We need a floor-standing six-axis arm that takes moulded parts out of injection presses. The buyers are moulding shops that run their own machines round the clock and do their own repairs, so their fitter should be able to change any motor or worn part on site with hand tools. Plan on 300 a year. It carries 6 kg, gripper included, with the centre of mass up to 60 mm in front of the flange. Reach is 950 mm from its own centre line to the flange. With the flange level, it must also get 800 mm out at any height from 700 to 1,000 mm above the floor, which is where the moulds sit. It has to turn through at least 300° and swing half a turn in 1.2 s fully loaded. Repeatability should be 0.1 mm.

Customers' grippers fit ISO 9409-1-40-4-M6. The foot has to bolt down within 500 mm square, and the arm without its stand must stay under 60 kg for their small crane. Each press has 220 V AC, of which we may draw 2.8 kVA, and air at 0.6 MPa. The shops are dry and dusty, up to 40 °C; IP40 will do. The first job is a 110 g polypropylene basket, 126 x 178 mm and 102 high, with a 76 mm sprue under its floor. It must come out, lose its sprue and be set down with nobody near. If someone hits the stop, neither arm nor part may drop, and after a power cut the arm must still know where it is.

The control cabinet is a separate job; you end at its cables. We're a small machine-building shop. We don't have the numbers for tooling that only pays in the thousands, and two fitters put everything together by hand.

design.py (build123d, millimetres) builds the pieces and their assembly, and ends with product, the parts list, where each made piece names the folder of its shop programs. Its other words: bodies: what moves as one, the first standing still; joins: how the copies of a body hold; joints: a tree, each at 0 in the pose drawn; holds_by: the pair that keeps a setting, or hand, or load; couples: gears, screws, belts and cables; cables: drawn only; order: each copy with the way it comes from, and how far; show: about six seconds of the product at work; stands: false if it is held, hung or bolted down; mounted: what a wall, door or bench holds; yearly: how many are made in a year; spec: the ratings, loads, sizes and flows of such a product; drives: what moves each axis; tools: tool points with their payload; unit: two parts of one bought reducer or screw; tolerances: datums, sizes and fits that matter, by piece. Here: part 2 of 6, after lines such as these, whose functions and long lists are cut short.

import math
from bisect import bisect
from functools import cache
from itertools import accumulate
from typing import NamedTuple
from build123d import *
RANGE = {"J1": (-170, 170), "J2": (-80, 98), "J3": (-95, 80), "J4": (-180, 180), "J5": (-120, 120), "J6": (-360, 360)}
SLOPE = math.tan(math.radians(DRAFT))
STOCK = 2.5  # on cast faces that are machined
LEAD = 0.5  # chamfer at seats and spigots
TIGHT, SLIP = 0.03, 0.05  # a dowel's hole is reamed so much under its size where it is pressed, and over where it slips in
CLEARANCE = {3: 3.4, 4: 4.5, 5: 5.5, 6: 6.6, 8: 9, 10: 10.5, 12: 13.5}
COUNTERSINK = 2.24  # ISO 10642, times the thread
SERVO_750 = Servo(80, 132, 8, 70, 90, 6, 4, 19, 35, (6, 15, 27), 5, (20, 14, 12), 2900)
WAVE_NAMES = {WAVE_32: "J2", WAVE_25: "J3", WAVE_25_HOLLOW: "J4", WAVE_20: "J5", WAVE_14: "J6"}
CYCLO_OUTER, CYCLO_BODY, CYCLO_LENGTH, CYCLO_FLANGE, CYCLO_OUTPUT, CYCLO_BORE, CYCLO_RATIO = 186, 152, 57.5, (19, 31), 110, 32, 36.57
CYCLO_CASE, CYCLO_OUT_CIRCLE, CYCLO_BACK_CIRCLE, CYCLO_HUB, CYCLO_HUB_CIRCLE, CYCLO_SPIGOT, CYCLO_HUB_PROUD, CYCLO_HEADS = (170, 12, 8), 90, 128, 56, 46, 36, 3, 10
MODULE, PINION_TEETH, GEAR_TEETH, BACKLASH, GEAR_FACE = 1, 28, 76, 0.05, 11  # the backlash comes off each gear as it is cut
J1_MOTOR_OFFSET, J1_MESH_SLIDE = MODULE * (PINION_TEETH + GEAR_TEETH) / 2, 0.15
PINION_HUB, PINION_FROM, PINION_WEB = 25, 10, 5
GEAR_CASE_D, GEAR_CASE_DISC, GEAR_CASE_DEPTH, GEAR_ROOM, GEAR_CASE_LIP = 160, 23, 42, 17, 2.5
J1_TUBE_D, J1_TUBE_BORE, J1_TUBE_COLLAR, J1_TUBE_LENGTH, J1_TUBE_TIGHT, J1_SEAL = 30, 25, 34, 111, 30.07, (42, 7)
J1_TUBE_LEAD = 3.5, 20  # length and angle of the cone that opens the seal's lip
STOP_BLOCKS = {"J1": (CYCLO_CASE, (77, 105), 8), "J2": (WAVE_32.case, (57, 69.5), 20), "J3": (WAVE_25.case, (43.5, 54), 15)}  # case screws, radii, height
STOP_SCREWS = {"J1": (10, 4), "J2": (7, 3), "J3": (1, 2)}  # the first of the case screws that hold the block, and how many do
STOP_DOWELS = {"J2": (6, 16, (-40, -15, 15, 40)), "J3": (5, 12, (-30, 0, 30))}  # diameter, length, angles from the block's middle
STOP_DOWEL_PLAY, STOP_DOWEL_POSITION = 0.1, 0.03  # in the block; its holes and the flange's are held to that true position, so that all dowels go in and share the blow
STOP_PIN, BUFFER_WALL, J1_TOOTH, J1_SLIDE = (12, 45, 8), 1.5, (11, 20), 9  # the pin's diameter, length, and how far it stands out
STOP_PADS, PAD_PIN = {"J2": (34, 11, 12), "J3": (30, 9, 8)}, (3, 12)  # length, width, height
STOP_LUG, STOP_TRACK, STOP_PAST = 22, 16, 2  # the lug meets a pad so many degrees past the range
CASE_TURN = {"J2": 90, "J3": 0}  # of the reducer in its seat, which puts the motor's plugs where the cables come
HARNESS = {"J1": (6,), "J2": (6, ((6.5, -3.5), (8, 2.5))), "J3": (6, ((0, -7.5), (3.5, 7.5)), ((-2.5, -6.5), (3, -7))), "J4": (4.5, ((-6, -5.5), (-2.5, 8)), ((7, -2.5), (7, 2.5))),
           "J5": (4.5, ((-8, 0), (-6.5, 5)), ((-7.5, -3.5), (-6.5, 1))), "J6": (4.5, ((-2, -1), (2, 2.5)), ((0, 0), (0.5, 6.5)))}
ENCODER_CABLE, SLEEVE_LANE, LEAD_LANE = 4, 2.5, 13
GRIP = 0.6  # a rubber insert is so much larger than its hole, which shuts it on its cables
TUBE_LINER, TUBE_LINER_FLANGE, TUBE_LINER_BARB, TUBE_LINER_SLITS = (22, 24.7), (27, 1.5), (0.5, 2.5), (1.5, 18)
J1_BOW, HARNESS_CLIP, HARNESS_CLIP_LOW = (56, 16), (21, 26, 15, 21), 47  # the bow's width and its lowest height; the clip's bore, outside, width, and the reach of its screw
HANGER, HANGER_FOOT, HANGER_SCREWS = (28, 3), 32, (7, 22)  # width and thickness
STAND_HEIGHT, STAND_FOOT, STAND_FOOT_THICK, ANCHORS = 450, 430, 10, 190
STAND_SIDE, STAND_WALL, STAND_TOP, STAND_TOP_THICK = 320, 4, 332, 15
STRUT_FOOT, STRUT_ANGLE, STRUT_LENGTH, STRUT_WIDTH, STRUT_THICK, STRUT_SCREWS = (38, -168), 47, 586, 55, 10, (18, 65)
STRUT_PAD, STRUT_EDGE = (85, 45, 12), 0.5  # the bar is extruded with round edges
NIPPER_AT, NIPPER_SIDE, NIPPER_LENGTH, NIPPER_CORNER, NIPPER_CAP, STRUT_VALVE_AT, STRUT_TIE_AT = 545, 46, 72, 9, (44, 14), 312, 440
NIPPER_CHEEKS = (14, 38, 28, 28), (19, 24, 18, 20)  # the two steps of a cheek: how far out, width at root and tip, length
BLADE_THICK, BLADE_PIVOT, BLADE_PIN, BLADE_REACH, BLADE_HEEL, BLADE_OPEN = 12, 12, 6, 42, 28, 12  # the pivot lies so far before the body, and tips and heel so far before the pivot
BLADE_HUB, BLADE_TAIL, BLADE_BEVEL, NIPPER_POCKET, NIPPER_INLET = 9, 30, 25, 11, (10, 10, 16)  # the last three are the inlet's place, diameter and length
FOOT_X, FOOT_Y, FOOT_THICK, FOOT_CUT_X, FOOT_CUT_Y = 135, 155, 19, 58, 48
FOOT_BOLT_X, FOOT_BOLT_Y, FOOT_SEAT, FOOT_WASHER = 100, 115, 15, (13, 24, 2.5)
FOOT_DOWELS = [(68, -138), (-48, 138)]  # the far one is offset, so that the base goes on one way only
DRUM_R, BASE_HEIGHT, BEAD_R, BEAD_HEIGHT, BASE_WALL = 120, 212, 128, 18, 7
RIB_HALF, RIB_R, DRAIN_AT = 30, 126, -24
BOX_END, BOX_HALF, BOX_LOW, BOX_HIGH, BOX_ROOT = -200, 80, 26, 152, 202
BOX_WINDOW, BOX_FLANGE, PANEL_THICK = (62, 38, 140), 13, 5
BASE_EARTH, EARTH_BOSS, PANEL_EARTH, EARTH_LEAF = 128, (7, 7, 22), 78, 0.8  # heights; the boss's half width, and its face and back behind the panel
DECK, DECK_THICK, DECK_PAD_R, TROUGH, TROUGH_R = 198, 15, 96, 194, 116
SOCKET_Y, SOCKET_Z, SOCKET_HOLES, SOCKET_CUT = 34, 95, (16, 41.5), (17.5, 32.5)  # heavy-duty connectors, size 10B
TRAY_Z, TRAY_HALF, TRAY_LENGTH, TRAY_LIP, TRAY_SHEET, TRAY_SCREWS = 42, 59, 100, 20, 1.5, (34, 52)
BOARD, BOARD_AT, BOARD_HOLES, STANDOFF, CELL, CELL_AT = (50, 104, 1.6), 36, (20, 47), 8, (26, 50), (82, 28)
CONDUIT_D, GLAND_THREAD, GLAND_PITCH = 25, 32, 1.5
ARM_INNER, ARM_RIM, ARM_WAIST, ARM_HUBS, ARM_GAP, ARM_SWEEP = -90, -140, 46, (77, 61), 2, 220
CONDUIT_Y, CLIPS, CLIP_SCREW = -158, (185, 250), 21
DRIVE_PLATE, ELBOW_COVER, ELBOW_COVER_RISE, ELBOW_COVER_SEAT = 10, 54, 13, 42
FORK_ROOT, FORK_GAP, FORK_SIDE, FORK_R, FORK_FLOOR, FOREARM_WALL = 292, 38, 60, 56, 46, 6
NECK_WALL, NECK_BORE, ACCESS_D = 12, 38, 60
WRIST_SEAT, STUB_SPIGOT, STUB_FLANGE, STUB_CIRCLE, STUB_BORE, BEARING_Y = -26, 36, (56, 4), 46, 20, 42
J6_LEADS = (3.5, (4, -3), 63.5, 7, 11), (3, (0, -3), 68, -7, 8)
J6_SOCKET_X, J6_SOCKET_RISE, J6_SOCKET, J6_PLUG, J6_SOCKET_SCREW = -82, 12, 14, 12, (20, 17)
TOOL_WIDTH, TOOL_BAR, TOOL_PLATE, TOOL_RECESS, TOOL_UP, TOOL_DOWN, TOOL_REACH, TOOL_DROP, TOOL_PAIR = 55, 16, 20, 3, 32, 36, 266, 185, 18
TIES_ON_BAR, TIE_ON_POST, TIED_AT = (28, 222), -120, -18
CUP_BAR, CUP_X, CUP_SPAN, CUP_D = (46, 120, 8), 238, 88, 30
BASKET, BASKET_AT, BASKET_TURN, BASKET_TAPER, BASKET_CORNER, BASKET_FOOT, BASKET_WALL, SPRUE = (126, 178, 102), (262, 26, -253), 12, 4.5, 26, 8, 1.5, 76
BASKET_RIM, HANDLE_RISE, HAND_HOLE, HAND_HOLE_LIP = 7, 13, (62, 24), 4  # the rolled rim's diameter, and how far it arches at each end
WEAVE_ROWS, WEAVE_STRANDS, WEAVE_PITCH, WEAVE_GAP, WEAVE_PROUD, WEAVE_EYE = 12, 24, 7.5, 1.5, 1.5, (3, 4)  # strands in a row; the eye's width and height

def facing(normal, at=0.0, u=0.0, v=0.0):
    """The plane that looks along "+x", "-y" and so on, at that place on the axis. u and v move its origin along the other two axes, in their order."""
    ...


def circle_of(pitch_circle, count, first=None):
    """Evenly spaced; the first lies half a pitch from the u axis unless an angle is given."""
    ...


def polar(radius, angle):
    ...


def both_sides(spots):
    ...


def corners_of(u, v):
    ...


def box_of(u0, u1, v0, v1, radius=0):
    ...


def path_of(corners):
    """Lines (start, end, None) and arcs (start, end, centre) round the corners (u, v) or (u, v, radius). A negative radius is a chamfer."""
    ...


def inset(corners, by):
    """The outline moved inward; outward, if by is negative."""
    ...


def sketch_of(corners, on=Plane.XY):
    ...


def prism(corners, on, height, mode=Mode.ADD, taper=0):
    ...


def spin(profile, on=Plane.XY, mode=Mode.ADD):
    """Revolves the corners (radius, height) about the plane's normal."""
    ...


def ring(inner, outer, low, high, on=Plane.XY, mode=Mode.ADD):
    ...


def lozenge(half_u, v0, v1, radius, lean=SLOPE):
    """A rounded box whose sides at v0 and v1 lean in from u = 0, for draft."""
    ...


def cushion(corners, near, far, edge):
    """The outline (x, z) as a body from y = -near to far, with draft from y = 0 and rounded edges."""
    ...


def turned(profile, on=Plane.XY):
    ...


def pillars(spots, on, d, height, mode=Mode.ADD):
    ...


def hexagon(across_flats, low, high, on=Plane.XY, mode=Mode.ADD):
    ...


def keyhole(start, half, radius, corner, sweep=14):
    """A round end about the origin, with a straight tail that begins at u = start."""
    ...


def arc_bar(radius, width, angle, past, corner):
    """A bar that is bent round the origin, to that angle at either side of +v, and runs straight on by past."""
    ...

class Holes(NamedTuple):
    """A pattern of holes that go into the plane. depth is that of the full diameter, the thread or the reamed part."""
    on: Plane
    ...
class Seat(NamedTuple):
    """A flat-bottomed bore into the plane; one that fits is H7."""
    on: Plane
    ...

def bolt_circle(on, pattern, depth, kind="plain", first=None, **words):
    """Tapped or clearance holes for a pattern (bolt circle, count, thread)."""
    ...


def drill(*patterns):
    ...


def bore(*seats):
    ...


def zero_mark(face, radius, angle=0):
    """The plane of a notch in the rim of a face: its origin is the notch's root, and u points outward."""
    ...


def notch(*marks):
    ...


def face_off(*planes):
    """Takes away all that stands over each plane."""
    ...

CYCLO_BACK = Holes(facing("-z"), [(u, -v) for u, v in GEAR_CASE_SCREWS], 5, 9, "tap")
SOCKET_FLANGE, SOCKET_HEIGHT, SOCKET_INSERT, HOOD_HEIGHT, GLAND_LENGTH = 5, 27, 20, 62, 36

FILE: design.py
def make_socket(coding_pin):
    """Bulkhead housing, locking levers and insert. The panel's face is z = 0."""
    with BuildPart() as socket:
        prism(box_of(-28.5, 28.5, -44, 44, 5), Plane.XY.offset(SOCKET_HEIGHT - 5), 16)
        prism(box_of(-30, 30, -12, 12), Plane.XY, 2 * SOCKET_HEIGHT, Mode.SUBTRACT)
        prism(box_of(-22, 22, -46, 46), Plane.XY, 2 * SOCKET_HEIGHT, Mode.SUBTRACT)
        pillars(both_sides([(20, SOCKET_HEIGHT - 4)]), facing("+x", -28.5), 7, 57)
        prism(box_of(-21.5, 21.5, -46.5, 46.5, 5), Plane.XY, SOCKET_FLANGE)
        prism(box_of(-21.5, 21.5, -36.5, 36.5, 4), Plane.XY, SOCKET_HEIGHT)
        prism(box_of(-17, 17, -32, 32, 3), Plane.XY.offset(-SOCKET_INSERT), SOCKET_INSERT + SOCKET_HEIGHT + 10)
        pillars([coding_pin], Plane.XY, 5, SOCKET_HEIGHT + 22)
        pillars(corners_of(*SOCKET_HOLES), Plane.XY, CLEARANCE[4], SOCKET_FLANGE, Mode.SUBTRACT)
    return socket.part


def make_hood(coding_pin):
    with BuildPart() as hood:
        prism(box_of(-21.5, 21.5, -36.5, 36.5, 4), Plane.XY.offset(SOCKET_HEIGHT), HOOD_HEIGHT)
        fillet(hood.faces().sort_by(Axis.Z)[-1].edges(), 3.5)
        hexagon(30, SOCKET_HEIGHT + HOOD_HEIGHT, SOCKET_HEIGHT + HOOD_HEIGHT + 14)
        prism(box_of(-17, 17, -32, 32, 3), Plane.XY.offset(SOCKET_HEIGHT), 10, Mode.SUBTRACT)
        pillars([coding_pin], Plane.XY, 5.2, SOCKET_HEIGHT + 23, Mode.SUBTRACT)
    return hood.part


WRIST_COLLAR, WRIST_PITCH, WRIST_NUT, WRIST_BARREL, WRIST_PLUG = 3, 1, 3, 13, 26


def make_wrist_socket(thread):
    """Goes through the drive plate from behind, with its cables on. The plate's face is z = 0."""
    r, shoulder = thread / 2, WRIST_COLLAR - DRIVE_PLATE
    return turned([(0, 0.5 - DRIVE_PLATE), (r + 1.5, 0.5 - DRIVE_PLATE), (r + 1.5, shoulder), (r, shoulder), (r, WRIST_NUT + 1.5, -LEAD), (r - 2, WRIST_NUT + 1.5), (r - 2, WRIST_BARREL), (0, WRIST_BARREL)])


def make_wrist_nut(thread):
    with BuildPart() as nut:
        hexagon(thread + 3, 0, WRIST_NUT)
        Hole(thread / 2)
    return nut.part


def make_wrist_plug(thread):
    r = thread / 2
    return turned([(0, WRIST_BARREL), (r - 2, WRIST_BARREL), (r - 2, WRIST_NUT + 2), (r + 1, WRIST_NUT + 2), (r + 1, 16, -1), (r - 1, 16), (r - 1, WRIST_PLUG), (0, WRIST_PLUG)])


def j6_connector_section(lead):
    *_, side, width = lead
    return box_of(-side - width / 2, -side + width / 2, J6_SOCKET_RISE - 4.5, J6_SOCKET_RISE + 4.5, 1)


def make_j6_socket(lead):
    """Stands on its foot, z = 0, and takes the plug from +x."""
    way, (u, v) = -math.copysign(1, lead[3]), J6_SOCKET_SCREW
    with BuildPart() as socket:
        prism(box_of(0, u + 4, way * 0.5, way * (v + 4), 5), Plane.XY, 2)
        prism(box_of(2, J6_SOCKET - 2, way * 4, way * 10), Plane.XY, J6_SOCKET_RISE)
        prism(j6_connector_section(lead), facing("+x"), J6_SOCKET)
        pillars([(u, way * v)], Plane.XY, CLEARANCE[3], 2, Mode.SUBTRACT)
    return socket.part


def make_j6_plug(lead):
    with BuildPart() as plug:
        prism(j6_connector_section(lead), facing("+x", J6_SOCKET), J6_PLUG)
        chamfer(plug.faces().sort_by(Axis.X)[-1].edges(), 0.8)
    return plug.part


def make_gland():
    """A straight conduit fitting, M32 x 1.5."""
    with BuildPart() as gland:
        spin([(0, -12), (GLAND_THREAD / 2, -12, -1), (GLAND_THREAD / 2, 0), (17, 0), (17, 9), (19, 10), (19, GLAND_LENGTH - 8), (15, GLAND_LENGTH), (0, GLAND_LENGTH)])
        hexagon(36, 0, 8)
        Hole(CONDUIT_D / 2 + 0.1)
    return gland.part


def cable_d(joint, k):
    """Of the power and brake cable (k = 0), or the encoder cable (k = 1)."""
    return ENCODER_CABLE if k else HARNESS[joint][0]


def wrist_lane(joint, k):
    return SLEEVE_LANE * (2 * k - 1), SLEEVE_LANE * (1 if joint == "J5" else -1)


TUBE_LANES, CONDUIT_LANES = ([(lanes[n][k], cable_d(joint, k)) for joint, (_, *lanes) in HARNESS.items() if len(lanes) > n for k in (0, 1)] for n in (0, 1))
SLEEVE_LANES = [(wrist_lane(joint, k), cable_d(joint, k)) for joint in ("J5", "J6") for k in (0, 1)]


def make_cable_insert(size, lanes):
    """Rubber, with a hole for each cable. It is slit to each hole, and the slits are drawn shut"""
    hole, length, flange = size
    with BuildPart() as insert:
        spin([(0, 0), ((hole + GRIP) / 2, 0, -LEAD), ((hole + GRIP) / 2, length), (0, length)])
        if flange:
            ring(0, hole + 3 * flange, length, length + flange)
        for spot, d in lanes:
            pillars([spot], Plane.XY, d, length + flange, Mode.SUBTRACT)
    return insert.part


def make_harness_clip():
    """A rubber-lined P-clip, drawn shut by the screw through its two tabs."""
    inner, outer, width, reach = HARNESS_CLIP
    eye = facing("+x", 0, -reach, outer / 2)
    with BuildPart() as clip:
        prism(box_of(-width / 2, width / 2, -reach, width / 2, 3), Plane.XY, 2)
        ring(inner, outer, -width / 2, width / 2, eye)
        pillars([(0, 0)], Plane.XY, CLEARANCE[5], 2, Mode.SUBTRACT)
    return clip.part


def make_conduit_clip():
    rise = ARM_RIM - CONDUIT_Y
    with BuildPart() as clip:
        prism(box_of(-CLIP_SCREW - 4, 6, -7, 7, 2), Plane.XY, 2)
        prism(box_of(-CLIP_SCREW - 4, -CLIP_SCREW + 4, -7, 7), Plane.XY, rise)
        ring(0, CONDUIT_D + 4, -7, 7, facing("+y", 0, -CLIP_SCREW, rise))
        ring(0, CONDUIT_D + 0.2, -7, 7, facing("+y", 0, -CLIP_SCREW, rise), Mode.SUBTRACT)
        prism(box_of(-CLIP_SCREW - 11, -CLIP_SCREW + 11, -7, 7), Plane.XY.offset(rise), CONDUIT_D, Mode.SUBTRACT)  # the conduit snaps in here
        pillars([(0, 0)], Plane.XY, CLEARANCE[4], 2, Mode.SUBTRACT)
    return clip.part


CLIP_FOOT, CLIP_RISE = 1.5, 5


def make_cell():
    d, length = CELL
    return turned([(0, -length / 2), (d / 2, -length / 2, 1), (d / 2, length / 2 - 1, 1), (3.5, length / 2 - 1), (3.5, length / 2), (0, length / 2)])


def make_cell_clip():
    r, middle = CELL[0] / 2, CLIP_RISE + CELL[0] / 2
    with BuildPart() as clip:
        ring(0, 2 * r + 2, -8, 8, facing("+y", 0, 0, middle))
        prism(box_of(-7, 7, -8, 8), Plane.XY, CLIP_RISE + 3)
        ring(0, 2 * r, -8, 8, facing("+y", 0, 0, middle), Mode.SUBTRACT)
        prism(box_of(-r + 0.8, r - 0.8, -8, 8), Plane.XY.offset(middle), 2 * r, Mode.SUBTRACT)
        drill(Holes(Plane.XY.offset(middle), [(0, 0)], CLEARANCE[3], middle, head=(6.5, middle - CLIP_FOOT)))
    return clip.part


VALVE_HOLES = Holes(facing("-z"), [(0, -16), (0, 16)], 4, 8, "tap")
VALVE_HEIGHT, VALVE_PORT, EJECTOR_HEIGHT, FITTING = 44, 30, 22, 40


def make_valve():
    """Stands on z = 0. The upper fitting is the inlet, the lower the outlet; the exhaust is on top."""
    with BuildPart() as valve:
        prism(box_of(-11, 11, -27, 27, 2), Plane.XY, VALVE_HEIGHT)
        chamfer(valve.faces().sort_by(Axis.Z)[-1].edges(), 1.5)
        pillars([(0, -VALVE_PORT), (0, -12)], facing("+y", -FITTING), 11, FITTING - 26)
        pillars([(0, 0)], Plane.XY, 11, VALVE_HEIGHT + 9)
        drill(VALVE_HOLES)
    return valve.part


def make_coil():
    with BuildPart() as coil:
        prism(box_of(-11, 11, 27, 58, 3), Plane.XY.offset(19), 24)
        pillars([(0, -31)], facing("+y", 58), 15, 10)
    return coil.part


FLAT_VALVE, FLAT_VALVE_SCREWS = (48, 35, 22), [(17, -11), (17, 11)]
FLAT_VALVE_INLETS, FLAT_VALVE_OUTLET, FLAT_COIL_END = [(-26, 26), (-26, 38)], (0, -32), -84


def make_nipper_valve():
    """Lies on its side, z = 0. The inlet has a Y fitting, which passes the supply on to the arm."""
    (length, width, height), middle = FLAT_VALVE, FLAT_VALVE[2] / 2
    with BuildPart() as valve:
        prism(box_of(-length / 2, length / 2, -width / 2, width / 2, 2), Plane.XY, height)
        pillars([(-8, -middle)], facing("+y"), 12, 44)
        pillars([(y, middle) for _, y in FLAT_VALVE_INLETS], facing("+x", FLAT_VALVE_INLETS[0][0]), 11, 18)
        pillars([(10, -middle)], facing("+y"), 12, 26)  # the exhaust's silencer
        pillars([(FLAT_VALVE_OUTLET[0], middle)], facing("-y"), 12, -FLAT_VALVE_OUTLET[1])
        pillars(FLAT_VALVE_SCREWS, Plane.XY, CLEARANCE[3], height, Mode.SUBTRACT)
    return valve.part


def make_nipper_coil():
    with BuildPart() as coil:
        prism(box_of(-60, -FLAT_VALVE[0] / 2, -15, 15, 2), Plane.XY, FLAT_VALVE[2])
        prism(box_of(FLAT_COIL_END, -58, -11, 11, 4), Plane.XY.offset(1), FLAT_VALVE[2] - 2)
    return coil.part


TIE_WIDTH, TIE_THICK, TIE_HEAD, TIE_TAIL = 3.6, 1, (5, 6), (165, 66)  # the length and angle of a tail that is left on


@cache
def make_cable_tie(width, thick, tube, tail=False, behind=False):
    """Drawn tight round a bar, and round the tubes that lie on its +y face, or behind it."""
    bundle = [(-width / 2, -thick), (width / 2, -thick), (width / 2, 0), (TIED_AT + 4, tube + 0.5), (TIED_AT - 4, tube + 0.5), (-width / 2, 0)]
    if behind:
        bundle = [(u, -thick - v) for u, v in bundle[::-1]]
    head = Plane(((width + TIE_HEAD[0]) / (2 if tail else -2), -TIE_THICK - TIE_HEAD[0] / 2, 0))
    with BuildPart() as tie:
        prism(inset(bundle, -TIE_THICK), Plane.XY.offset(-TIE_WIDTH / 2), TIE_WIDTH)
        prism(corners_of(TIE_HEAD[0] / 2, TIE_HEAD[0] / 2), head.offset(-TIE_HEAD[1] / 2), TIE_HEAD[1])
        if tail:
            prism(box_of(0, TIE_TAIL[0], -TIE_THICK / 2, TIE_THICK / 2), head.rotated((0, 0, TIE_TAIL[1])).offset(-TIE_WIDTH / 2), TIE_WIDTH)
        prism(bundle, Plane.XY.offset(-TIE_HEAD[1] / 2), TIE_HEAD[1], Mode.SUBTRACT)
    return tie.part


@cache
def make_line_tie(large, small, apart):
    """Drawn tight round two lines, or a line and a pair: the larger is the origin, and the smaller lies along +x."""
    lean = math.asin((large - small) / 2 / apart)
    side = [(-large / 2, large / 2 * math.tan(math.pi / 4 + lean / 2), large / 2), (apart + small / 2, small / 2 * math.tan(math.pi / 4 - lean / 2), small / 2)]
    bundle = [(u, -v, r) for u, v, r in side] + side[::-1]
    with BuildPart() as tie:
        prism(inset(bundle, -TIE_THICK), Plane.XY.offset(-TIE_WIDTH / 2), TIE_WIDTH)
        prism(box_of(-large / 2 - TIE_HEAD[0], 0, -TIE_HEAD[0] / 2, TIE_HEAD[0] / 2), Plane.XY.offset(-TIE_HEAD[1] / 2), TIE_HEAD[1])
        prism(bundle, Plane.XY.offset(-TIE_HEAD[1] / 2), TIE_HEAD[1], Mode.SUBTRACT)
    return tie.part


VACUUM_PORTS, VACUUM_SWITCH = (-14, 0), (8, 26, 12)


def make_ejector():
    with BuildPart() as ejector:
        prism(box_of(-9, 9, -26, 26, 2), Plane.XY, EJECTOR_HEIGHT)
        pillars([(0, -EJECTOR_HEIGHT / 2)], facing("+y", -FITTING), 11, FITTING - 25)
        pillars([(0, y) for y in VACUUM_PORTS], Plane.XY.offset(10), 11, EJECTOR_HEIGHT)
        drill(VALVE_HOLES)
    return ejector.part


def make_vacuum_switch():
    with BuildPart() as switch:
        prism(box_of(-6, 6, *VACUUM_SWITCH[:2], 1.5), Plane.XY.offset(EJECTOR_HEIGHT), VACUUM_SWITCH[2])
    return switch.part


def make_silencer():
    return turned([(0, 26), (5, 26), (5, 30), (9, 30), (9, 82, 2), (0, 82)], facing("+y", 0, 0, EJECTOR_HEIGHT / 2))


NIPPER_HOLES = Holes(facing("-z"), [(30, side * 9) for side in (-1, 1)], 6, 9, "tap")
NIPPER_AXIS = facing("+x", 0, 0, NIPPER_SIDE / 2)
NIPPER_PIVOT = facing("-y", 0, NIPPER_LENGTH + BLADE_PIVOT, NIPPER_SIDE / 2)
BLADE_SLOT, NIPPER_ASIDE = BLADE_THICK + 0.1, (STRUT_WIDTH - NIPPER_SIDE) / 2  # it lies flush with the strut's upper edge


def make_nipper():
    """An air nipper that lies on z = 0 and points along x. The blades' tails lie in a pocket, where its piston spreads them."""
    half = NIPPER_SIDE / 2
    with BuildPart() as nipper:
        prism(box_of(-half, half, -half, half, NIPPER_CORNER), NIPPER_AXIS, NIPPER_LENGTH)
        chamfer(nipper.faces().sort_by(Axis.X)[0].edges() + nipper.faces().sort_by(Axis.X)[-1].edges(), 1.5)
        for out, root, tip, length in NIPPER_CHEEKS:
            end = length - BLADE_PIVOT
            prism([(-BLADE_PIVOT, -root / 2), (end, -tip / 2, 5), (end, tip / 2, 5), (-BLADE_PIVOT, root / 2)], NIPPER_PIVOT.offset(-out), 2 * out)
        prism(box_of(-BLADE_PIVOT, BLADE_REACH, -half, half), NIPPER_PIVOT.offset(-BLADE_SLOT / 2), BLADE_SLOT, Mode.SUBTRACT)
        prism(box_of(-BLADE_TAIL - 3, 0, -NIPPER_POCKET, NIPPER_POCKET), NIPPER_PIVOT.offset(-BLADE_SLOT / 2), BLADE_SLOT, Mode.SUBTRACT)
        pillars([(0, 0)], NIPPER_PIVOT.offset(-half), BLADE_PIN, NIPPER_SIDE, Mode.SUBTRACT)
        pillars([(NIPPER_INLET[0], 0)], facing("-z"), *NIPPER_INLET[1:])
        drill(NIPPER_HOLES)
    return nipper.part


def make_nipper_end():
    r, length = NIPPER_CAP[0] / 2, NIPPER_CAP[1]
    return turned([(0, 0), (r - 1.5, 0), (r - 1.5, -2), (r, -2), (r, -length, 2.5), (0, -length)], NIPPER_AXIS)


def make_nipper_pin():
    out, r = NIPPER_CHEEKS[-1][0], BLADE_PIN / 2
    with BuildPart() as pin:
        spin([(0, -out - 2), (5, -out - 2, 1), (5, -out), (r, -out), (r, out), (5, out), (5, out + 2, 1), (0, out + 2)], NIPPER_PIVOT)
        hexagon(4, out, out + 2, NIPPER_PIVOT, Mode.SUBTRACT)
    return pin.part


def make_blade(side):
    """Drawn open. The jaw is cranked, so that its flush face is level under the part; its edge is bevelled from below. The hubs are half-lapped."""
    shut, half, crank = Plane(NIPPER_PIVOT.location * Rot(0, 0, side * BLADE_OPEN)), BLADE_THICK / 2, math.radians(STRUT_ANGLE)
    heel, tail = BLADE_HEEL, BLADE_TAIL * math.tan(math.radians(BLADE_OPEN))
    plan = [(-BLADE_TAIL, tail + 0.02), (-BLADE_TAIL, NIPPER_POCKET - 0.02), (-BLADE_PIVOT, NIPPER_POCKET - 1), (8, 12, 20), (heel + 2, 9, 20), (BLADE_REACH, 3), (BLADE_REACH, 0.02), (0, 0.02)]
    drop = (BLADE_REACH - heel) * math.tan(crank)
    profile = [(-BLADE_TAIL, -half), (heel - 3, -half, 3), (BLADE_REACH - 3, half - drop - 0.5), (BLADE_REACH, half - drop), (heel, half, 3), (-BLADE_TAIL, half)]
    along_edge = Plane(shut.from_local_coords((heel, 0, -half)), shut.y_dir * side, shut.x_dir * math.cos(crank) + shut.z_dir * math.sin(crank))
    with BuildPart() as blade:
        prism([(u, side * v, *r) for u, v, *r in plan], shut.offset(-3 * half), 6 * half)
        prism(profile, Plane(shut.origin, shut.x_dir, shut.y_dir).offset(-NIPPER_SIDE / 2), NIPPER_SIDE, Mode.INTERSECT)
        prism([(0, 0), (0, -side * BLADE_THICK), (BLADE_THICK * math.tan(math.radians(BLADE_BEVEL)), -side * BLADE_THICK)], along_edge.offset(-4), BLADE_REACH, Mode.SUBTRACT)
        ring(0, 2 * BLADE_HUB + 0.2, side * 0.02, -side * half, shut, Mode.SUBTRACT)
        ring(0, 2 * BLADE_HUB, side * 0.02, side * half, shut)
        pillars([(0, 0)], shut.offset(-half), BLADE_PIN + 0.04, BLADE_THICK, Mode.SUBTRACT)
    return blade.part


def make_cable_bush():
    """Closes round J6's two leads and grips them, so that no twist reaches the motor."""
    r = STUB_BORE / 2
    with BuildPart() as bush:
        spin([(0, 1), (r + 2, 1), (r + 2, 0), (r, 0), (r, -17), (r + 0.5, -17.5), (r - 0.3, -19.5), (r - 1.2, -19.5), (r - 1.2, -4), (0, -4)])
        for d, (x, z), *_ in J6_LEADS:
            pillars([(x, -z)], Plane.XY.offset(-4), d, 5, Mode.SUBTRACT)
    return bush.part


def make_plug_grommet():
    r, wall = ACCESS_D / 2, FOREARM_WALL
    return turned([(0, 2), (r + 3, 2, 1), (r + 3, 0), (r, 0), (r, -wall), (r + 1, -wall), (r - 1, -wall - 3), (r - 3, -wall - 3), (r - 3, 0), (0, 0)])


CUP_HEIGHT = -BASKET_AT[2] - BASKET_WALL - TOOL_DROP - CUP_BAR[2]  # from the bar's underside to the basket's floor
CUP_RUBBER, CUP_STEM = 14, 24


def make_cup_stem():
    """The bar's underside is z = 0."""
    with BuildPart() as stem:
        spin([(0, CUP_RUBBER - CUP_HEIGHT), (4, CUP_RUBBER - CUP_HEIGHT), (4, -5), (5, -5), (5, CUP_STEM - 6), (4, CUP_STEM - 6), (4, CUP_STEM), (0, CUP_STEM)])
        hexagon(14, -5, 0)
        Hole(1.5)
    return stem.part


def make_cup():
    r = CUP_D / 2
    return turned([(1.5, CUP_RUBBER), (7, CUP_RUBBER), (7, 7, 2), (r, 0.8), (r, 0), (r - 2, 0), (5, 4), (1.5, 4)], Plane.XY.offset(-CUP_HEIGHT))


def basket_outline(z, out=0.0):
    """The wall's outer face at that height, moved outward."""
    (x, y, height), lean = BASKET, math.tan(math.radians(BASKET_TAPER))
    return inset(box_of(-x / 2, x / 2, -y / 2, y / 2, BASKET_CORNER), (height - z) * lean - out)


def basket_spot(z, share, out=0.0):
    """So far round the wall from the middle of one end, with the way along it."""
    corners = basket_outline(z, out)
    path = path_of([(0, corners[0][1]), *corners[1:], corners[0]])
    runs = [(b - a).length if c is None else (a - c).length * math.pi / 2 for a, b, c in path]
    starts = [0, *accumulate(runs)]
    k = bisect(starts, run := share % 1 * starts[-1]) - 1
    (a, b, c), part = path[k], (run - starts[k]) / runs[k]
    if c is None:
        return a + (b - a) * part + Vector(0, 0, z), (b - a).normalized()
    return c + (a - c).rotate(Axis.Z, 90 * part) + Vector(0, 0, z), (a - c).rotate(Axis.Z, 90 * part + 90).normalized()


def basket_top(x):
    """The rim's height: level along the sides, and arched over each hand hole."""
    reach = BASKET[0] / 2 - BASKET_CORNER / 2
    return BASKET[2] + HANDLE_RISE * math.cos(math.pi / 2 * min(abs(x) / reach, 1)) ** 2


def make_basket():
    """The moulded part, with the sprue still on it. It stands on z = 0."""
    (x, y, height), hole_z = BASKET, BASKET[2] + HANDLE_RISE - BASKET_RIM - HAND_HOLE[1] / 2 - 2
    in_handle = lambda p: math.hypot(p.X / (HAND_HOLE[0] / 2 + 2 * HAND_HOLE_LIP), (p.Z - hole_z) / (HAND_HOLE[1] / 2 + 2 * HAND_HOLE_LIP)) < 1
    hand_hole = lambda by: sketch_of(box_of(-HAND_HOLE[0] / 2 - by, HAND_HOLE[0] / 2 + by, hole_z - HAND_HOLE[1] / 2 - by, hole_z + HAND_HOLE[1] / 2 + by, HAND_HOLE[1] / 2 + by - 0.5), facing("-y", y))
    rows, eyes = [], []
    for row in range(WEAVE_ROWS):  # each strand bows out over one stake and dives under the next, where it leaves an eye
        z = BASKET_FOOT + WEAVE_PITCH * (row + 0.5) + WEAVE_GAP
        shares = [(k + row % 2 / 2) / WEAVE_STRANDS for k in range(WEAVE_STRANDS)]
        strands = [Edge.make_three_point_arc(*(basket_spot(z, share + part / WEAVE_STRANDS, out)[0] for part, out in ((0, -0.5), (0.5, WEAVE_PROUD), (1, -0.5)))) for share in shares]
        rows.append(Solid.extrude(Face(Wire(strands)).translate((0, 0, (WEAVE_GAP - WEAVE_PITCH) / 2)), (0, 0, WEAVE_PITCH - WEAVE_GAP)))
        eyes += [Location(Plane(spot, along, UP)) for spot, along in (basket_spot(z, share) for share in shares) if not in_handle(spot)]
    with BuildPart() as room:
        prism(basket_outline(BASKET_WALL, -BASKET_WALL), Plane.XY.offset(BASKET_WALL), 2 * height, taper=-BASKET_TAPER)
        fillet(room.faces().sort_by(Axis.Z)[0].edges(), BASKET_FOOT - BASKET_WALL)
    with BuildPart() as lips:
        prism(basket_outline(0, WEAVE_PROUD + 0.5), Plane.XY, 2 * height, taper=-BASKET_TAPER)
        extrude(hand_hole(HAND_HOLE_LIP), 2 * y, dir=(0, -1, 0), mode=Mode.INTERSECT)
    with BuildPart() as rim:
        spots = [basket_spot(basket_top(basket_spot(height, k / 64)[0].X), k / 64)[0] for k in range(64)]
        path = Edge.make_spline(spots, periodic=True)
        with BuildSketch(Plane(path @ 0, z_dir=path % 0)):
            Circle(BASKET_RIM / 2)
        sweep(path=path, binormal=Edge.make_spline([spot + Vector(UP) for spot in spots], periodic=True))
    with BuildPart() as basket:
        prism(basket_outline(0), Plane.XY, height + 2 * HANDLE_RISE, taper=-BASKET_TAPER)
        fillet(basket.faces().sort_by(Axis.Z)[0].edges(), BASKET_FOOT)
        prism([(-x, height), *((u, basket_top(u)) for u in range(-x // 2 + 7, x // 2, 8)), (x, height), (x, 2 * height), (-x, 2 * height)], facing("-y", y), 2 * y, Mode.SUBTRACT)
        add([*rows, lips.part])
        add(room.part, mode=Mode.SUBTRACT)
        extrude(hand_hole(0), 2 * y, dir=(0, -1, 0), mode=Mode.SUBTRACT)
        with Locations(*eyes):
            Box(WEAVE_EYE[0], 6 * BASKET_WALL, WEAVE_EYE[1], mode=Mode.SUBTRACT)
        add(rim.part)
        spin([(0, 1), (2.7, 1), (2, -SPRUE), (0, -SPRUE)])
    return basket.part


# ================================================================ pedestal and strut
STAND_TUBE = STAND_HEIGHT - STAND_FOOT_THICK - STAND_TOP_THICK
STAND_TOP_OUTLINE = box_of(-STAND_TOP / 2, STAND_TOP / 2, -STAND_TOP / 2, STAND_TOP / 2, 10)
STAND_FOOT_OUTLINE = box_of(-STAND_FOOT / 2, STAND_FOOT / 2, -STAND_FOOT / 2, STAND_FOOT / 2, 20)
STAND_OPENING, STAND_HATCH, ANCHOR_HOLE, STAND_CHAMFER = 260, 220, 18, 1
# J1's motor comes down through the hatch in the top, and out of the doorway in the tube's +y side.
STAND_DOORWAY, STAND_DOOR_OUTLINE, STAND_DOOR_THICK = box_of(-100, 100, -130, 130, 15), box_of(-120, 120, -150, 150, 10), 3
STAND_DOOR_FACE, STAND_DOOR_SPOTS = facing("+y", STAND_SIDE / 2, 0, 255), corners_of(110, 140) + both_sides([(110, 0)])
STAND_TOP_HOLES = dict(foot_screws=Holes(Plane.XY.offset(STAND_TOP_THICK), corners_of(FOOT_BOLT_X, FOOT_BOLT_Y), 12, STAND_TOP_THICK + 4, "tap"),
                       dowels=Holes(Plane.XY.offset(STAND_TOP_THICK), FOOT_DOWELS, 8 - TIGHT, STAND_TOP_THICK + 2, "ream"))
STRUT_PAD_OUTLINE = box_of(0, STRUT_PAD[0], -STRUT_PAD[1] / 2, STRUT_PAD[1] / 2, 3)
STRUT_PAD_HOLES = Holes(Plane.XY.offset(STRUT_PAD[2]), [(u, 0) for u in STRUT_SCREWS], 8, STRUT_PAD[2] + 3, "tap")
STRUT_HOLES = dict(pedestal=Holes(Plane.XY.offset(STRUT_THICK), STRUT_PAD_HOLES.spots, CLEARANCE[8], STRUT_THICK + 1),
                   valve=Holes(Plane.XY.offset(STRUT_THICK), [(STRUT_VALVE_AT + u, v) for u, v in FLAT_VALVE_SCREWS], 3, STRUT_THICK + 1.5, "tap"),
                   nipper=Holes(Plane.XY.offset(STRUT_THICK), [(NIPPER_AT + u, NIPPER_ASIDE - v) for u, v in NIPPER_HOLES.spots], CLEARANCE[6], STRUT_THICK + 1),
                   inlet=Holes(Plane.XY.offset(STRUT_THICK), [(NIPPER_AT + NIPPER_INLET[0], NIPPER_ASIDE)], NIPPER_INLET[1] + 2, STRUT_THICK + 1))


def make_stand_tube():
    with BuildPart() as tube:
        with BuildSketch():
            RectangleRounded(STAND_SIDE, STAND_SIDE, 2 * STAND_WALL)
            RectangleRounded(STAND_SIDE - 2 * STAND_WALL, STAND_SIDE - 2 * STAND_WALL, STAND_WALL, mode=Mode.SUBTRACT)
        extrude(amount=STAND_TUBE)
        prism(STAND_DOORWAY, STAND_DOOR_FACE.offset(-2 * STAND_WALL), 3 * STAND_WALL, Mode.SUBTRACT)
        drill(Holes(STAND_DOOR_FACE, STAND_DOOR_SPOTS, 4, STAND_WALL + 2, "tap"))
    return tube.part


def make_stand_top():
    with BuildPart() as top:
        prism(STAND_TOP_OUTLINE, Plane.XY, STAND_TOP_THICK)
        chamfer(top.edges().filter_by(Plane.XY), STAND_CHAMFER)
        Hole(STAND_HATCH / 2)
        drill(*STAND_TOP_HOLES.values())
    return top.part


def make_stand_door():
    with BuildPart() as door:
        prism(STAND_DOOR_OUTLINE, Plane.XY, STAND_DOOR_THICK)
        pillars(STAND_DOOR_SPOTS, Plane.XY, CLEARANCE[4], STAND_DOOR_THICK, Mode.SUBTRACT)
    return door.part


def make_stand_foot():
    with BuildPart() as foot:
        prism(STAND_FOOT_OUTLINE, Plane.XY, STAND_FOOT_THICK)
        Hole(STAND_OPENING / 2)
        chamfer(foot.edges().filter_by(Plane.XY), STAND_CHAMFER)
        pillars(corners_of(ANCHORS, ANCHORS), Plane.XY, ANCHOR_HOLE, STAND_FOOT_THICK, Mode.SUBTRACT)
    return foot.part


def make_strut_pad():
    with BuildPart() as pad:
        prism(STRUT_PAD_OUTLINE, Plane.XY, STRUT_PAD[2])
        drill(STRUT_PAD_HOLES)
    return pad.part


def make_strut():
    with BuildPart() as strut:
        prism(box_of(-STRUT_WIDTH / 2, STRUT_WIDTH / 2, 0, STRUT_THICK, STRUT_EDGE), facing("+x"), STRUT_LENGTH)
        drill(*STRUT_HOLES.values())
    return strut.part

# ================================================================ hard stops
# A block's origin is on its joint's axis, and its middle lies along +y.
def stop_angles(joint):
    """Where the block's middle lies on the reducer's flange, and the angle from there to its last screw."""
    (first, screws), pitch = STOP_SCREWS[joint], 360 / STOP_BLOCKS[joint][0][1]
    return (first + screws / 2) * pitch, (screws - 1) * pitch / 2


def stop_block_holes(joint):
    (pitch_circle, count, thread), _, height = STOP_BLOCKS[joint]
    return Holes(Plane.XY.offset(height), circle_of(pitch_circle, count, 90 - stop_angles(joint)[1])[:STOP_SCREWS[joint][1]], CLEARANCE[thread], height + 0.5)


def j1_stop_outline():
    (pitch_circle, _, thread), (inner, outer), _ = STOP_BLOCKS["J1"]
    return arc_bar((inner + outer) / 2, outer - inner, stop_angles("J1")[1] + math.degrees(2 * J1_SLIDE / pitch_circle), CLEARANCE[thread] + 1, 6)


def j1_slots():
    radius, width = CYCLO_CASE[0] / 2, CLEARANCE[CYCLO_CASE[2]]
    slot = arc_bar(radius, width, math.degrees((J1_SLIDE - 1) / radius), width / 2 + 1, width / 2)
    return [[(*tuple(Vector(u, v).rotate(Axis.Z, math.degrees(math.atan2(-x, y))))[:2], r) for u, v, r in slot] for x, y in stop_block_holes("J1").spots]


def make_j1_stop_block():
    """Low, so that the pin passes over its screws, with a tooth in the middle."""
    height, reach = STOP_BLOCKS["J1"][2], CYCLO_OUTER
    with BuildPart() as block:
        prism(j1_stop_outline(), Plane.XY, J1_TOOTH[1])
        for side in (1, -1):
            prism(box_of(side * J1_TOOTH[0] / 2, side * reach, 0, reach), Plane.XY.offset(height), J1_TOOTH[1], Mode.SUBTRACT)
        for slot in j1_slots():
            prism(slot, Plane.XY, height, Mode.SUBTRACT)
    return block.part


def lug_track(w):
    """The room for the stop block, from one side of the lug round to the other: its middle radius, and the angle from the lug to the centres of its round ends."""
    radius = (w.outer + 2.6 - STOP_TRACK) / 2
    return radius, math.degrees(math.asin((STOP_LUG + STOP_TRACK) / 2 / radius))


def pad_chord(w):
    """A pad lies along a tangent to the block's inner edge, and its nose fits the track's round end.
    Gives the angle from the block's middle to where the tangent touches, how far the pad's root lies before that point, and the centre of the nose in the pad."""
    joint = WAVE_NAMES[w]
    (length, width, _), (inner, outer), (track, end), (low, high) = STOP_PADS[joint], STOP_BLOCKS[joint][1], lug_track(w), RANGE[joint]
    root = math.sqrt(outer ** 2 - (inner + width) ** 2)
    nose = math.asin((length - STOP_TRACK / 2 - root) / track)
    return 180 - (high - low) / 2 - STOP_PAST - end - math.degrees(nose), root, (length - STOP_TRACK / 2, track * math.cos(nose) - inner)


def stop_pad_outline(w):
    width, (x, y), radius = STOP_PADS[WAVE_NAMES[w]][1], pad_chord(w)[2], STOP_TRACK / 2
    low, high = (math.degrees(math.asin((side - y) / radius)) for side in (0, width))
    rim = lambda r, angle: (x + polar(r, angle)[0], y + polar(r, angle)[1])
    return [(0, 0), rim(radius, low), (*rim(radius / math.cos(math.radians(high - low) / 2), (low + high) / 2), radius), rim(radius, high), (0, width)]


def stop_pad_places(w):
    """The pads lie flush with the block's top, over the heads of the next case screws; one is turned over."""
    (_, (inner, _), height), thick, (angle, root, _) = STOP_BLOCKS[WAVE_NAMES[w]], STOP_PADS[WAVE_NAMES[w]][2], pad_chord(w)
    return [Rot(0, 0, -angle) * Pos(-root, inner, height - thick), Rot(0, 0, angle) * Pos(root, inner, height) * Rot(0, 180, 0)]


def pad_pin_hole(w, normal="-x", at=Pos(), tight=2 * TIGHT):
    _, width, thick = STOP_PADS[WAVE_NAMES[w]]
    return Holes(Plane(at * facing(normal, 0, width / 2, thick / 2).location), [(0, 0)], PAD_PIN[0] - tight, PAD_PIN[1] / 2 + 0.5, "ream", flat=True)


def make_stop_pad(w):
    with BuildPart() as pad:
        prism(stop_pad_outline(w), Plane.XY, STOP_PADS[WAVE_NAMES[w]][2])
        drill(pad_pin_hole(w))
    return pad.part


def stop_dowel_holes(w, on, middle, fit):
    d, length, angles = STOP_DOWELS[WAVE_NAMES[w]]
    return Holes(on, [polar(w.case[0] / 2, middle + angle) for angle in angles], d + fit, length / 2 + 0.5, "ream")


def flange_dowel_holes(w):
    joint = WAVE_NAMES[w]
    return stop_dowel_holes(w, Plane.XY.offset(w.flange[1]), stop_angles(joint)[0] - CASE_TURN[joint], -TIGHT)


def stop_block_outline(w):
    """An arc whose ends are square to the pads."""
    angle, root, _ = pad_chord(w)
    (inner, inner_end), (outer, outer_end) = ((r, angle - math.degrees(math.asin(root / r))) for r in STOP_BLOCKS[WAVE_NAMES[w]][1])
    crown = lambda r, end: (0, r / math.cos(math.radians(end)), r)
    return [crown(outer, outer_end), polar(outer, 90 - outer_end), polar(inner, 90 - inner_end), crown(inner, inner_end), polar(inner, 90 + inner_end), polar(outer, 90 + outer_end)]


def stop_block_drillings(w):
    right, left = (pad_pin_hole(w, "+x", at, TIGHT) for at in stop_pad_places(w))
    return dict(screws=stop_block_holes(WAVE_NAMES[w]), dowels=stop_dowel_holes(w, facing("-z"), -90, STOP_DOWEL_PLAY), right_pad=right, left_pad=left)


def make_stop_block(w):
    with BuildPart() as block:
        prism(stop_block_outline(w), Plane.XY, STOP_BLOCKS[WAVE_NAMES[w]][2])
        drill(*stop_block_drillings(w).values())
    return block.part


# ================================================================ base
CYCLO_Z = DECK - CYCLO_FLANGE[0]
J1_MOTOR_Z = CYCLO_Z - GEAR_CASE_DEPTH
BOX_FACE = facing("-x", BOX_END)
BOX_SCREWS = [(side * (BOX_WINDOW[0] + 7), -z) for side in (1, -1) for z in (BOX_WINDOW[1] + 4, sum(BOX_WINDOW[1:]) / 2, BOX_WINDOW[2] - 4)]
BASE_SEAT = Seat(facing("+z", DECK), CYCLO_BODY, DECK_THICK + 3, True, 1)
BASE_PAD = Seat(facing("+z", DECK + STOCK + 1), 2 * DECK_PAD_R + 4, STOCK + 1, lead=0)
EARTH_SEAT = Seat(facing("-x", BOX_END, 0, BASE_EARTH), 22, EARTH_BOSS[1], lead=0)  # left bare of paint
BASE_MARK = zero_mark(facing("+z", BASE_HEIGHT + 1), TROUGH_R - 1)
BASE_HOLES = dict(
    reducer=bolt_circle(facing("+z", DECK), CYCLO_CASE, DECK_THICK + 3, "tap", sunk=BASE_HEIGHT - DECK),
    foot_screws=Holes(facing("-z"), corners_of(FOOT_BOLT_X, FOOT_BOLT_Y), CLEARANCE[12], FOOT_THICK + 3),
    dowels=Holes(facing("-z"), [(u, -v) for u, v in FOOT_DOWELS], 8 + SLIP, FOOT_THICK + 3, "ream"),
    panel=Holes(BOX_FACE, BOX_SCREWS, 4, 9, "tap"),
    earth=Holes(EARTH_SEAT.on.offset(-EARTH_SEAT.depth), [(0, 0)], 4, 10, "tap", sunk=EARTH_SEAT.depth),
    drain=Holes(Plane((*polar(BEAD_R, DRAIN_AT), TROUGH + 7), (0, 0, 1), (*polar(1, DRAIN_AT), 0)), [(0, 0)], 5, BEAD_R - TROUGH_R + 2, "tap"))
SPOT_FACES = [Seat(facing("+z", FOOT_THICK + 3, u, v), 26, FOOT_THICK + 3 - FOOT_SEAT, lead=0) for u, v in corners_of(FOOT_BOLT_X, FOOT_BOLT_Y)]


def box_side():
    rise, end = (BOX_ROOT - BOX_HIGH) / (-DRUM_R - BOX_END), BOX_END - 25
    return [(end, BOX_LOW, 11), (-70, BOX_LOW, 11), (-70, BOX_ROOT, 11), (-DRUM_R, BOX_ROOT, 30), (BOX_END, BOX_HIGH, 20), (end, BOX_HIGH - 4, 11)]


def box_window():
    return box_of(-BOX_WINDOW[0], BOX_WINDOW[0], *BOX_WINDOW[1:], 2)


@cache
def base_body():
    quarter = [(FOOT_X, FOOT_Y - FOOT_CUT_Y, 30), (FOOT_X - FOOT_CUT_X, FOOT_Y, 40)]
    half = [(FOOT_X + FOOT_Y * SLOPE / 2, 0), *quarter, *[(-x, y, r) for x, y, r in quarter[::-1]]]
    with BuildPart() as foot:
        prism(half + [(-p[0], -p[1], *p[2:]) for p in half], Plane.XY.offset(-8), FOOT_THICK + 12)
        prism(lozenge(FOOT_Y + 5, -20, FOOT_THICK + 1.5, 0, SLOPE * 0.75), facing("+x", -2 * FOOT_X), 4 * FOOT_X, Mode.INTERSECT)
    with BuildPart() as rib:
        ring(0, 2 * RIB_R, FOOT_SEAT - 2, BASE_HEIGHT - BEAD_HEIGHT + 5)
        prism([(100, -RIB_HALF - 8), (130, -RIB_HALF + 2), (130, RIB_HALF - 2), (100, RIB_HALF + 8)], Plane.XY, BASE_HEIGHT, Mode.INTERSECT)
    with BuildPart() as base:
        spin([(0, 0), (DRUM_R + 8, 0), (DRUM_R + 8, FOOT_SEAT - 1), (DRUM_R, FOOT_THICK + 2, 8), (DRUM_R, BASE_HEIGHT - BEAD_HEIGHT - 3, 4), (BEAD_R, BASE_HEIGHT - BEAD_HEIGHT + 1, 5),
              (BEAD_R, BASE_HEIGHT - 0.5, 6), (TROUGH_R, BASE_HEIGHT + 0.5), (0, BASE_HEIGHT + 0.5)], Plane.XY.rotated((0, 0, 90)))
        add([foot.part, rib.part, cushion(box_side(), BOX_HALF, BOX_HALF, 8)])
    return base.part


@cache
def base_room():
    inner, seat, under = DRUM_R - BASE_WALL, CYCLO_BODY / 2 - STOCK, DECK - DECK_THICK
    wall = inset(box_side(), BASE_WALL - 1)
    with BuildPart() as box:
        add(cushion([(*p[:2], max(p[2], 5)) for p in wall], BOX_HALF - BASE_WALL + 1, BOX_HALF - BASE_WALL + 1, 3))
        prism(box_of(BOX_END + BOX_FLANGE, -60, -100, 100), Plane.XY, under + 3, Mode.INTERSECT)
        ring(0, 2 * (DECK_PAD_R + 6), 0, DECK, mode=Mode.SUBTRACT)  # the deck's pad runs all round the reducer's seat
    with BuildPart() as room:
        spin([(0, -10), (inner, -10), (inner, under + 3, 8), (DECK_PAD_R + 2, under + 3, 3), (DECK_PAD_R - 2, under, 3), (seat, under), (seat, DECK + STOCK), (DECK_PAD_R - 1, DECK + STOCK),
              (DECK_PAD_R, TROUGH, 2), (TROUGH_R, TROUGH, 4), (TROUGH_R, BASE_HEIGHT + 2), (0, BASE_HEIGHT + 2)], Plane.XY.rotated((0, 0, 90)))
        add(box.part)
        prism(box_window(), facing("+x", BOX_END - 10), BOX_FLANGE + 12)
        half, face, back = EARTH_BOSS
        prism(box_of(-half, half, BASE_EARTH - half, under, half - 1), facing("+x", BOX_END + face - STOCK), back - face + STOCK, Mode.SUBTRACT)
    return room.part


def make_base():
    with BuildPart() as base:
        add(base_body())
        add(base_room(), mode=Mode.SUBTRACT)
        face_off(facing("-z"), BOX_FACE)
        bore(BASE_PAD, BASE_SEAT, EARTH_SEAT, *SPOT_FACES)
        notch(BASE_MARK)
        drill(*BASE_HOLES.values())
    return base.part


# The panel lies on BOX_FACE: u is y, v is -z.
PANEL_OUTLINE = box_of(-BOX_HALF + 4, BOX_HALF - 4, -BOX_HIGH + 3, -BOX_LOW - 3, 5)
SOCKETS = [(side * SOCKET_Y, -SOCKET_Z) for side in (-1, 1)]
SOCKET_CUTS = [box_of(u - SOCKET_CUT[0], u + SOCKET_CUT[0], v - SOCKET_CUT[1], v + SOCKET_CUT[1], 2) for u, v in SOCKETS]
PANEL_TOP = Plane.XY.offset(PANEL_THICK)
PANEL_HOLES = dict(box=Holes(PANEL_TOP, BOX_SCREWS, CLEARANCE[4], PANEL_THICK + 0.5),
                   sockets=Holes(PANEL_TOP, [(u + a, v + b) for u, v in SOCKETS for a, b in corners_of(*SOCKET_HOLES)], 4, PANEL_THICK + 2, "tap"),
                   tray=Holes(PANEL_TOP, both_sides([(TRAY_SCREWS[0], -TRAY_SCREWS[1])]), 3, PANEL_THICK + 2, "tap"),
                   earth=Holes(PANEL_TOP, [(0, -PANEL_EARTH)], 4, PANEL_THICK + 2, "tap"))
PANEL_EARTH_SEAT = Seat(facing("-z", 0, 0, -PANEL_EARTH), 30, 0.3, lead=0)  # left bare of paint


def make_panel():
    with BuildPart() as panel:
        prism(PANEL_OUTLINE, Plane.XY, PANEL_THICK)
        for cut in SOCKET_CUTS:
            prism(cut, Plane.XY, PANEL_THICK, Mode.SUBTRACT)
        bore(PANEL_EARTH_SEAT)
        drill(*PANEL_HOLES.values())
    return panel.part


# The tray's lip lies against x = 0, and its underside is z = 0.
TRAY_STANDOFFS = [(BOARD_AT + u, v) for u, v in corners_of(*BOARD_HOLES)]
TRAY_CELLS = [(CELL_AT[0], side * CELL_AT[1]) for side in (-1, 1)]
TRAY_LIP_HOLES, STANDOFF_D = both_sides([(TRAY_SCREWS[0], TRAY_SCREWS[1] - TRAY_Z)]), 4.2
TRAY_RELIEFS = both_sides([(SOCKET_Y + side * SOCKET_HOLES[0], SOCKET_Z - SOCKET_HOLES[1] - TRAY_Z) for side in (1, -1)])  # for the tips of the sockets' screws


def make_tray():
    t = TRAY_SHEET
    with BuildPart() as tray:
        prism([(0, 0, 2 * t), (TRAY_LENGTH, 0), (TRAY_LENGTH, t), (t, t, t), (t, TRAY_LIP), (0, TRAY_LIP)], facing("-y", TRAY_HALF), 2 * TRAY_HALF)
        pillars(TRAY_STANDOFFS + TRAY_CELLS, Plane.XY, STANDOFF_D, t, Mode.SUBTRACT)
        pillars(TRAY_LIP_HOLES, facing("+x"), CLEARANCE[3], t, Mode.SUBTRACT)
        pillars(TRAY_RELIEFS, facing("+x"), CLEARANCE[5], t, Mode.SUBTRACT)
    return tray.part


BOARD_ENCODERS, BOARD_HEADER, BOARD_CELLS = [(12, 15 * (2.5 - k)) for k in range(6)], (-1, 0), [(2, -40), (2, 40)]


def make_board():
    """Joins the six encoders to the cabinet's cable, and to the backup cells through fuses and diodes."""
    with BuildPart() as board:
        prism(box_of(-BOARD[0] / 2, BOARD[0] / 2, -BOARD[1] / 2, BOARD[1] / 2), Plane.XY, BOARD[2])
        pillars(corners_of(*BOARD_HOLES), Plane.XY, 3.2, BOARD[2], Mode.SUBTRACT)
    return board.part


# ================================================================ J1 gearing
def gear_outline(teeth):
    """Involute teeth of 20 degrees; one is centred on x."""
    pitch, pressure = MODULE * teeth / 2, math.radians(20)
    base, root, tip = pitch * math.cos(pressure), pitch - 1.25 * MODULE, pitch + MODULE
    involute = lambda r: math.tan(a := math.acos(min(base / r, 1))) - a
    half = lambda r: math.degrees((math.pi * MODULE / 2 - BACKLASH) / 2 / pitch + involute(pitch) - involute(r))
    start, edges = max(base, root + 0.1), []
    for k in range(teeth):
        at = lambda r, side: Vector(*polar(r, 360 * k / teeth + side * half(r)))
        for side in (-1, 1):
            edges += [Edge.make_line(at(root, side), at(start, side)), Edge.make_three_point_arc(at(start, side), at((start + tip) / 2, side), at(tip, side))]
        edges += [Edge.make_line(at(tip, -1), at(tip, 1)), Edge.make_line(at(root, 1), Vector(*polar(root, 360 * (k + 1) / teeth - half(root))))]
    with BuildSketch() as outline:
        add(Face(Wire(edges)))
    return outline.sketch


def tip_radius(teeth):
    return MODULE * (teeth / 2 + 1)


# The pinion's heights run from the motor's face. The key lies in an open slot in its hub.
PINION_TEETH_FROM, PINION_TOP = SERVO_750.key[2], SERVO_750.shaft_length + PINION_WEB
PINION_SCREW = Holes(Plane.XY.offset(PINION_TOP), [(0, 0)], CLEARANCE[5], PINION_WEB, sink=COUNTERSINK * 5)
PINION_PROFILE = [(SERVO_750.shaft / 2, PINION_FROM, -LEAD), (PINION_HUB / 2, PINION_FROM, -LEAD), (PINION_HUB / 2, PINION_TEETH_FROM), (tip_radius(PINION_TEETH), PINION_TEETH_FROM),
                  (tip_radius(PINION_TEETH), PINION_TOP), (CLEARANCE[5] / 2, PINION_TOP), (CLEARANCE[5] / 2, SERVO_750.shaft_length), (SERVO_750.shaft / 2, SERVO_750.shaft_length)]
GEAR_PROFILE = [(CYCLO_SPIGOT / 2, 0, -LEAD), (tip_radius(GEAR_TEETH), 0), (tip_radius(GEAR_TEETH), GEAR_FACE), (CYCLO_SPIGOT / 2, GEAR_FACE, -LEAD)]
GEAR_SCREWS = bolt_circle(facing("-z"), (CYCLO_HUB_CIRCLE, 6, 4), GEAR_FACE + 1, head=(7.5, 4.5))
J1_TUBE_RECESS = J1_TUBE_BORE / 2 + TUBE_LINER_BARB[0] + 0.3, TUBE_LINER_BARB[1] + 0.3  # for the liner's barbs
J1_TUBE_PROFILE = [(J1_TUBE_BORE / 2, J1_TUBE_RECESS[1]), J1_TUBE_RECESS, (J1_TUBE_RECESS[0], 0), (J1_TUBE_TIGHT / 2, 0, -LEAD), (J1_TUBE_TIGHT / 2, GEAR_CASE_DEPTH - GEAR_ROOM), (J1_TUBE_COLLAR / 2, GEAR_CASE_DEPTH - GEAR_ROOM),
                   (J1_TUBE_COLLAR / 2, GEAR_CASE_DEPTH - GEAR_ROOM + 2), (J1_TUBE_D / 2, GEAR_CASE_DEPTH - GEAR_ROOM + 2), (J1_TUBE_D / 2, J1_TUBE_LENGTH - J1_TUBE_LEAD[0]),
                   (J1_TUBE_D / 2 - J1_TUBE_LEAD[0] * math.tan(math.radians(J1_TUBE_LEAD[1])), J1_TUBE_LENGTH), (J1_TUBE_BORE / 2, J1_TUBE_LENGTH, -0.3)]


def make_pinion():
    width = SERVO_750.key[0]
    with BuildPart() as pinion:
        spin(PINION_PROFILE)
        extrude(gear_outline(PINION_TEETH), PINION_TOP, mode=Mode.INTERSECT)
        prism(box_of(-width / 2, width / 2, 0, PINION_TEETH_FROM, width / 2), facing("-y"), PINION_HUB, Mode.SUBTRACT)
        drill(PINION_SCREW)
    return pinion.part


def make_gear():
    with BuildPart() as gear:
        extrude(gear_outline(GEAR_TEETH), GEAR_FACE)
        spin([(0, 0), (CYCLO_SPIGOT / 2 + LEAD, 0), (CYCLO_SPIGOT / 2, LEAD), (CYCLO_SPIGOT / 2, GEAR_FACE - LEAD), (CYCLO_SPIGOT / 2 + LEAD, GEAR_FACE), (0, GEAR_FACE)], mode=Mode.SUBTRACT)
        drill(GEAR_SCREWS)
    return gear.part


def make_j1_tube():
    return turned(J1_TUBE_PROFILE)


def make_tube_liner():
    """Snaps into the tube from above, on four fingers. Both mouths are rounded."""
    (inner, outer), (flange, thick), (barb, catch), (slit, length) = (d / 2 for d in TUBE_LINER), TUBE_LINER_FLANGE, TUBE_LINER_BARB, TUBE_LINER_SLITS
    with BuildPart() as liner:
        spin([(inner, 0.3, 1), (outer, 0.3), (J1_TUBE_BORE / 2 + barb, catch - 0.5), (J1_TUBE_BORE / 2 + barb, catch), (outer, catch), (outer, J1_TUBE_LENGTH), (flange / 2, J1_TUBE_LENGTH),
              (flange / 2, J1_TUBE_LENGTH + thick), (inner, J1_TUBE_LENGTH + thick, thick)])
        for turn in (45, 135):
            prism(box_of(-flange, flange, -slit / 2, slit / 2), Plane.XY.rotated((0, 0, turn)), length, Mode.SUBTRACT)
    return liner.part


# The gear case's motor face is z = 0.
GEAR_CASE_TOP, GEAR_CASE_STEP = GEAR_CASE_DEPTH + GEAR_CASE_LIP, GEAR_CASE_DEPTH - GEAR_CASE_DISC
GEAR_CASE_BLOCK = box_of(-42, 42, -22, J1_MOTOR_OFFSET + 42, 10)
GEAR_CASE_OUTLINE = [(v, -u, r) for u, v, r in keyhole(-J1_MOTOR_OFFSET - 42, 42, GEAR_CASE_D / 2, 10, 11)]
GEAR_CASE_SEATS = dict(reducer=Seat(facing("+z", GEAR_CASE_TOP), CYCLO_BODY, GEAR_CASE_LIP, True),
                       gear=Seat(facing("+z", GEAR_CASE_DEPTH), 2 * tip_radius(GEAR_TEETH) + 4, GEAR_ROOM, lead=0),
                       pinion=Seat(facing("+z", GEAR_CASE_DEPTH, 0, J1_MOTOR_OFFSET), 2 * tip_radius(PINION_TEETH) + 4, GEAR_CASE_DEPTH + 1, lead=0),
                       tube=Seat(facing("+z", GEAR_CASE_DEPTH - GEAR_ROOM), J1_TUBE_D, GEAR_CASE_DEPTH - GEAR_ROOM + 1, True))
J1_MOTOR_SEAT = box_of(-SERVO_750.pilot / 2, SERVO_750.pilot / 2, *(J1_MOTOR_OFFSET + side * (SERVO_750.pilot / 2 + J1_MESH_SLIDE) for side in (-1, 1)), SERVO_750.pilot / 2)
HANGER_FACE = -HARNESS_CLIP[1] / 2  # the hanger's leg stands beside the falling side of the harness's bow
GEAR_CASE_HOLES = dict(motor=bolt_circle(facing("-z", 0, 0, J1_MOTOR_OFFSET), (SERVO_750.bolt_circle, 4, 6), 14, "tap"),
                       reducer=Holes(facing("-z", GEAR_CASE_STEP), CYCLO_BACK.spots, CLEARANCE[5], GEAR_CASE_DISC + 1, sunk=GEAR_CASE_STEP),
                       grease=Holes(facing("-z", GEAR_CASE_STEP), [(0, 35)], 6, GEAR_CASE_DISC - GEAR_ROOM + 2, "tap", sunk=GEAR_CASE_STEP),
                       hanger=Holes(facing("-z", GEAR_CASE_STEP), [(HANGER_FACE - HANGER_SCREWS[1], J1_BOW[0] + side * HANGER_SCREWS[0]) for side in (1, -1)], 4, 9, "tap", sunk=GEAR_CASE_STEP))
